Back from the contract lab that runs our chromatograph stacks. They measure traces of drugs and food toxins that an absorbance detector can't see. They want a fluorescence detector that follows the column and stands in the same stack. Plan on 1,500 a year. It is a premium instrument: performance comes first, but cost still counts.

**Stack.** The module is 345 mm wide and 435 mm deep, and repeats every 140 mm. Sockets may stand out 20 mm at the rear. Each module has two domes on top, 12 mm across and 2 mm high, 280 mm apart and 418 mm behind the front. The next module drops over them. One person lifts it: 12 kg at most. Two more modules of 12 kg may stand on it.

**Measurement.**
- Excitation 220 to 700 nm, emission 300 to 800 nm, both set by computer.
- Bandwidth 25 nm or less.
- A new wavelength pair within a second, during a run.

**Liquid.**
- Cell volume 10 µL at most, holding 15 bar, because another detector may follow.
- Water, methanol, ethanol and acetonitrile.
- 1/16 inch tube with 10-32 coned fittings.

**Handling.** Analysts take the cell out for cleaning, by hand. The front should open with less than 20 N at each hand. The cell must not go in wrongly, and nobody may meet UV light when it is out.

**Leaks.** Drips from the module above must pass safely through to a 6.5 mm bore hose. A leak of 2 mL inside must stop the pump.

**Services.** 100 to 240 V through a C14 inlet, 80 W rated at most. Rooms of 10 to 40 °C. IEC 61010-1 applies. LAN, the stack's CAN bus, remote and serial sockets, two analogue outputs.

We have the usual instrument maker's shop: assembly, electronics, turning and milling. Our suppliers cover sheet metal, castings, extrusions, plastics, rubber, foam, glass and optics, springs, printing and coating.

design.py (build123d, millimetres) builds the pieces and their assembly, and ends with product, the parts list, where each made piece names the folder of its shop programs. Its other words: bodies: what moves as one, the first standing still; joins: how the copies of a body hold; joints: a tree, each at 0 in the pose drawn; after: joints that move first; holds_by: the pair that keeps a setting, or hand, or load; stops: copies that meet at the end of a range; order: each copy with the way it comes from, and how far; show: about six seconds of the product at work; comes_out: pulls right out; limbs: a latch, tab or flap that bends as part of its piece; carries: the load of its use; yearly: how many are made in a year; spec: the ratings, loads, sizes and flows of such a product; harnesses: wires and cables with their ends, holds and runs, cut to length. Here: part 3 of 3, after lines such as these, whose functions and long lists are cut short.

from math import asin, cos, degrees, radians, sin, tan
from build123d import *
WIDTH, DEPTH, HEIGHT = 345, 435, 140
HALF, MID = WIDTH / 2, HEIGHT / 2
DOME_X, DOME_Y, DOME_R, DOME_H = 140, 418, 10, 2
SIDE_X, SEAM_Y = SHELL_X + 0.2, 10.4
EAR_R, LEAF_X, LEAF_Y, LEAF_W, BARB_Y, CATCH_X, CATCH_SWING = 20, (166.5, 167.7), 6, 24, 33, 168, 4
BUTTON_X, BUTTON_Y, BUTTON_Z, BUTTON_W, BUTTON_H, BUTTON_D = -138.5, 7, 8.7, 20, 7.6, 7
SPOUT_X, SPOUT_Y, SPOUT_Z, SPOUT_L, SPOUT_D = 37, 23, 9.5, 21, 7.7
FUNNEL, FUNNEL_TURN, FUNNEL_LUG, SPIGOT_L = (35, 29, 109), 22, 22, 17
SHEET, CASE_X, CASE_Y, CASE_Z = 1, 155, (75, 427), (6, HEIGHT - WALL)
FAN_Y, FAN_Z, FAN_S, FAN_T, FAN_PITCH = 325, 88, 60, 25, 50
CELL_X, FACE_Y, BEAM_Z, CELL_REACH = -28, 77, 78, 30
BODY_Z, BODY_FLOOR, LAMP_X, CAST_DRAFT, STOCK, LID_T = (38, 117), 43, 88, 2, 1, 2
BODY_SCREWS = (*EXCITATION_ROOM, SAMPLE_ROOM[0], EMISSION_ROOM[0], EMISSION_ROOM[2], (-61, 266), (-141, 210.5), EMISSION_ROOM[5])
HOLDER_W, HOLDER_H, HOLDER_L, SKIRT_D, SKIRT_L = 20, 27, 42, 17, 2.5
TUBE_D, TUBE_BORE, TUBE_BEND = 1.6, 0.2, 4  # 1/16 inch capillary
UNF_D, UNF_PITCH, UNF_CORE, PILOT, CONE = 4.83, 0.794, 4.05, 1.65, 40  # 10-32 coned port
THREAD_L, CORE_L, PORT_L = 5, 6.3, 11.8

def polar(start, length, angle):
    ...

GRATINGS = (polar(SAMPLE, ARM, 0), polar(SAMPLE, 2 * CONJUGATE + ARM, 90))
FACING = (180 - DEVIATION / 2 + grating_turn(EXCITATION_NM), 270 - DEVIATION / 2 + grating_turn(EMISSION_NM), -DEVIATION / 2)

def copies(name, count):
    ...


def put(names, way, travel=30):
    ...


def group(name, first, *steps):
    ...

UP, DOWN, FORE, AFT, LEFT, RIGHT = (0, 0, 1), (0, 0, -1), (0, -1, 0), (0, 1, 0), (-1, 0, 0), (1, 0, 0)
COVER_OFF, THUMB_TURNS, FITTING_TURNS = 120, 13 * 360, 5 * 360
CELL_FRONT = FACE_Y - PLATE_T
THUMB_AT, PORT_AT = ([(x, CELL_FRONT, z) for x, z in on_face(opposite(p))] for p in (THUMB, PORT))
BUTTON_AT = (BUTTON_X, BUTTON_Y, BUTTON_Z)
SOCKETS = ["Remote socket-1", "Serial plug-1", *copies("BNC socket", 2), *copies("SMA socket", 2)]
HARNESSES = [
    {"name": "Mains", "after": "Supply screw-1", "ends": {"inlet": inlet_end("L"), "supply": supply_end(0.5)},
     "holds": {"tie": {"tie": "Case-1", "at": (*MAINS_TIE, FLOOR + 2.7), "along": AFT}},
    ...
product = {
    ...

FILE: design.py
    "joints": [
        {"name": "cover", "type": "slide", "on": "frame", "moves": "cover", "at": (0, 0, MID), "axis": FORE, "range": [0, COVER_OFF], "comes_out": True,
         "after": {"right catch": CATCH_SWING, "left catch": CATCH_SWING}, "holds_by": ["Catch-1", "Right panel-1"]},
        {"name": "power", "type": "slide", "on": "frame", "moves": "button", "at": BUTTON_AT, "axis": AFT, "range": [-1.5, 1]},
        *[{"name": name, "type": "hinge", "on": "frame", "moves": name, "at": (*p, BODY_Z[0]), "axis": UP}  # spins; the moment of the flash sets the wavelength
          for name, p in zip(("excitation", "emission"), GRATINGS)],
        {"name": "fan", "type": "hinge", "on": "frame", "moves": "fan", "at": (FAN_T / 2 - CASE_X, FAN_Y, FAN_Z), "axis": RIGHT},
        *[{"name": name, "type": "screw", "on": "frame", "moves": name, "at": p, "axis": FORE, "pitch": 0.5, "range": [0, THUMB_TURNS],
           "comes_out": True, "after": {"cover": COVER_OFF}} for name, p in zip(("upper screw", "lower screw"), THUMB_AT)],
        {"name": "cell", "type": "slide", "on": "frame", "moves": "cell", "at": (CELL_X, FACE_Y, BEAM_Z), "axis": FORE, "range": [0, HOLDER_L + 4],
         "comes_out": True, "after": {"cover": COVER_OFF, "upper screw": THUMB_TURNS, "lower screw": THUMB_TURNS}, "holds_by": ["Thumb screw-1", "Cell plate-1"]},
        *[{"name": name, "type": "screw", "on": "cell", "moves": name, "at": p, "axis": FORE, "pitch": UNF_PITCH, "range": [0, FITTING_TURNS],
           "comes_out": True, "after": {"cover": COVER_OFF}} for name, p in zip(("outlet", "inlet"), PORT_AT)],
        *[{"name": f"{name} tube", "type": "slide", "on": "cell", "moves": f"{name} tube", "at": p, "axis": FORE, "range": [0, 25], "comes_out": True,
           "after": {"cover": COVER_OFF, name: FITTING_TURNS}, "holds_by": [f"{name.title()} fitting-1", tube]}
          for name, tube, p in zip(("outlet", "inlet"), ("Waste tube-1", "Inlet capillary-1"), PORT_AT)],
    ],
    "stops": [{"joint": name, "at": CATCH_SWING, "between": [catch, "Window-1"]} for name, catch in zip(("right catch", "left catch"), copies("Catch", 2))],
    "harnesses": HARNESSES,
    "order": [
        *[group(f"condenser {k}", f"Barrel-{k}", put(f"Lens-{k}", lens_side), put(f"Slit-{k}", slit_side), *filters)
          for k, lens_side, slit_side, filters in ((1, RIGHT, LEFT, []), (2, FORE, AFT, [put("Filter-1", AFT)]))],
        *[group(f"optic {k}", f"Optic mount-{k}", put([optic, f"Mount screw-{k}"], (*polar((0, 0), 1, a), 0)))
          for k, optic, a in zip((1, 2, 3), ("Grating-1", "Grating-2", "Mirror-1"), FACING)],
        group("lid", "Optical lid-1", put("Light seal-1", DOWN)),
        group("optical unit", "Optical body-1", put(["Mirror pin-1", "Mirror dowel-1", "Shield pin-1"], DOWN), put("@condenser 1", RIGHT, 60), put("@condenser 2", FORE, 100),
              put(copies("Barrel screw", 2), UP, 40), *[put([f"Motor-{k}", f"Motor shaft-{k}"], DOWN) for k in (1, 2)], put(copies("Motor screw", 8), UP, 90),
              *[put(f"@optic {k}", UP, 80) for k in (1, 2, 3)], put("Shield-1", UP, 90), put("Photomultiplier-1", DOWN, 80), put(copies("Socket screw", 2), DOWN),
              put(["Reference diode-1", "Cell sensor-1"], LEFT), put("Gutter-1", DOWN), put(copies("Gutter screw", 2), DOWN),
              put("Flash lamp-1", RIGHT), put(copies("Lamp screw", 4), RIGHT),
              put("Earth screw-1", RIGHT, 60), put("@lid", UP), put(copies("Optics screw", len(BODY_SCREWS)), UP)),
        *[group(f"lead {k}", f"Cell capillary-{k}", put(f"Gland-{k}", way), put(f"Port-{k}", FORE)) for k, way in ((1, DOWN), (2, UP))],
        group("plate", "Cell plate-1", put([*copies("Dowel", 2), "Cell magnet-1"], AFT)),
        group("flow cell", "Cuvette holder-1", put("Cuvette-1", UP), put("Seal-1", UP), put("Seal-2", DOWN), put("@lead 1", UP), put("@lead 2", DOWN),
              put(copies("Gland screw", 4)[:2], UP), put(copies("Gland screw", 4)[2:], DOWN), put("@plate", FORE), put(copies("Holder screw", 2), FORE),
              put("Port screw-1", UP), put("Port screw-2", DOWN), put("Cell disc-1", FORE)),
        group("hood", "Sensor hood-1", put("Leak sensor-1", DOWN)),
        group("wall", "Front wall-1", put(copies("Wall nut", 4)[:2], RIGHT, 10), put(copies("Wall nut", 4)[2:], LEFT, 10), put(["Grommet-1", "Status LED-1"], AFT),
              put("@hood", FORE), put(copies("Hood screw", 2), AFT)),
        group("blank", "Blanking plate-1", put(copies("Blank nut", 2), FORE)),
        group("board", "Main board-1", put(SOCKETS, UP)),
        group("chassis", "Case-1", put(copies("Lid nut", 4)[:2], RIGHT, 10), put(copies("Lid nut", 4)[2:], LEFT, 10), put("Earth stud-1", DOWN), put("Earth stud-2", RIGHT),
              put(copies("Rear nut", 4), FORE, 10), put(copies("Rear screw", 4), AFT), put("@blank", FORE), put(copies("Blank screw", 2), AFT), put("Mains inlet-1", AFT, 50),
              put("Power supply-1", UP, 140), put(copies("Supply screw", 4), DOWN), put("Toothed washer-1", UP), put("Earth nut-1", UP),
              put(["Fan-1", "Fan rotor-1"], RIGHT), put(copies("Fan screw", 4), LEFT),
              put(copies("Standoff", 6)[1:], UP, 140), put(copies("Standoff screw", 6)[1:], DOWN),
              {"put": ["@board"], "path": [(0, -22, 0), (-4, -8, 1.5), (0, 0, 100)]}, put("Standoff-1", FORE), put("Standoff screw-1", DOWN),
              put(copies("Jack screw", 4) + copies("BNC nut", 2), AFT), put(copies("Board screw", 6), UP, 90),
              put("Lower foam-1", FORE, 370), put(["Switch-1", "Switch stem-1"], UP, 140), put(copies("Switch screw", 2), DOWN),
              put("@optical unit", UP, 140), put("Toothed washer-2", LEFT, 15), put("Earth nut-2", LEFT, 15), put("@wall", FORE, 90),
              put(copies("Wall screw", 4)[:2], LEFT), put(copies("Wall screw", 4)[2:], RIGHT), put("Upper foam-1", UP), put("Case lid-1", UP),
              put(copies("Lid screw", 4)[:2], LEFT), put(copies("Lid screw", 4)[2:], RIGHT)),
        group("drain", "Funnel-1", put("Drain hose-1", (*polar((0, 0), 1, FUNNEL_TURN), 0), 15)),
        group("top", "Top cover-1", put(["Name plate-1", "Status pipe-1"], FORE, 70), put("@drain", DOWN), put("Funnel screw-1", DOWN)),
        group("front cover", "Window-1", put(copies("Trim", 2), FORE), put(copies("Cover rail", 2), FORE), put(copies("Catch", 2), AFT)),
        {"put": ["Base-1"]}, put("Leak pan-1", UP), put("@chassis", UP, 60), put("Push rod-1", FORE, 100), put("Button-1", FORE),
        put("@top", UP, 140), put("Left panel-1", LEFT), put("Right panel-1", RIGHT),
        put("@flow cell", FORE, 130), put(copies("Thumb screw", 2), FORE, 90), put(["Outlet fitting-1", "Inlet fitting-1"], FORE, 90),
        put(["Waste tube-1", "Inlet capillary-1"], FORE, 90), put("@front cover", FORE, 50), put("Mains plug-1", AFT),
    ],
    "show": [
        {"move": {"power": 1}, "seconds": 0.3}, {"move": {"power": 0}, "seconds": 0.3}, {"light": True, "seconds": 0.4},
        {"move": {"excitation": 720, "emission": 720, "fan": 1440}, "seconds": 1.2, "steady": True},
        {"move": {"right catch": CATCH_SWING, "left catch": CATCH_SWING}, "seconds": 0.4}, {"move": {"cover": COVER_OFF}, "seconds": 1.2},
        {"move": {"upper screw": THUMB_TURNS, "lower screw": THUMB_TURNS}, "seconds": 1.2}, {"move": {"cell": HOLDER_L + 4}, "seconds": 1},
    ],
    "carries": [{"on": ["Top cover-1"], "newtons": 300}],  # the modules stacked on it
    "spec": {
        "size": [WIDTH, None, HEIGHT + DOME_H], "volts": 230, "watts": 70, "bar": 20, "range_c": [4, 55],  # rated input; it draws about 45 W
        "mates": [["Port-1", "10-32 port"], ["Outlet fitting-1", "10-32 fitting"]],
        "wetted": ["Cuvette-1", "Waste tube-1", "Inlet capillary-1", "Outlet fitting-1", "Inlet fitting-1",
                   *[copy for piece in ("Port", "Cell capillary", "Gland", "Seal") for copy in copies(piece, 2)]],
        "meets": ["water", "ethanol", "methanol", "acetonitrile"],
        "loads": [{"in": "Cuvette-1", "bar": 20}],
        "flows": [{"of": "water", "bar": 20, "bore": TUBE_BORE, **{end: (x, y + PORT_L - 1, z) for end, (x, y, z) in zip(("out", "in"), PORT_AT)}}],
        "acts": [
            {"act": "key press", "joint": "power", "from": -1.5, "to": 1, "grip": "Button-1", "at": (BUTTON_X + 6, BUTTON_Y, BUTTON_Z), "hold": "Base-1",
             "by": ["Switch-1"], "curve": [[-1.5, 1], [0, 2.2], [1, 3]], "source": "usual value"},
            {"act": "press release ear", "joint": "right catch", "from": 0, "to": CATCH_SWING, "grip": "Catch-1", "at": (HALF, SEAM_Y + EAR_R / 2, MID), "hold": "Base-1",
             "by": ["Catch-1"], "curve": [[0, 0], [CATCH_SWING, 4]], "source": "worked"},
            {"act": "pull off front cover", "joint": "cover", "from": 0, "to": 30, "grip": "Window-1", "at": (0, 0, MID), "hold": "Base-1",
             "by": [["Catch-1", "Right panel-1"], ["Catch-2", "Left panel-1"]], "curve": [[0, 0.5], [20, 0.4], [30, 0]], "source": "worked"},
            {"act": "fitting nut", "joint": "outlet", "from": FITTING_TURNS, "to": 0, "grip": "Outlet fitting-1", "at": (PORT_AT[0][0], CELL_FRONT - 8, PORT_AT[0][2]),
             "hold": "Base-1", "by": [["Outlet fitting-1", "Port-1"]], "curve": [[FITTING_TURNS, 5], [90, 10], [0, 300]], "source": "usual value"},
            {"act": "undo thumb screw", "joint": "upper screw", "from": 0, "to": THUMB_TURNS, "grip": "Thumb screw-1", "at": (THUMB_AT[0][0], CELL_FRONT - 6, THUMB_AT[0][2]),
             "hold": "Base-1", "by": [["Thumb screw-1", "Cell plate-1"]], "curve": [[0, 200], [30, 5], [THUMB_TURNS, 2]], "source": "usual value"},
            {"act": "draw out flow cell", "joint": "cell", "from": 0, "to": HOLDER_L + 4, "grip": "Cell plate-1", "at": (CELL_X, CELL_FRONT + 3, BEAM_Z), "hold": "Base-1",
             "by": [[dowel, "Optical body-1"] for dowel in copies("Dowel", 2)], "curve": [[0, 0.6], [8, 0.5], [10, 0], [HOLDER_L + 4, 0]], "source": "worked"},
            {"act": "hose on barb", "mate": "hose 6.5 x 9 silicone", "grip": "Leak pan-1", "at": (SPOUT_X, SPOUT_Y, SPOUT_Z), "hold": "Base-1",
             "curve": [[0, 0], [2, 8], [8, 18]], "source": "usual value"},
        ],
    },
}
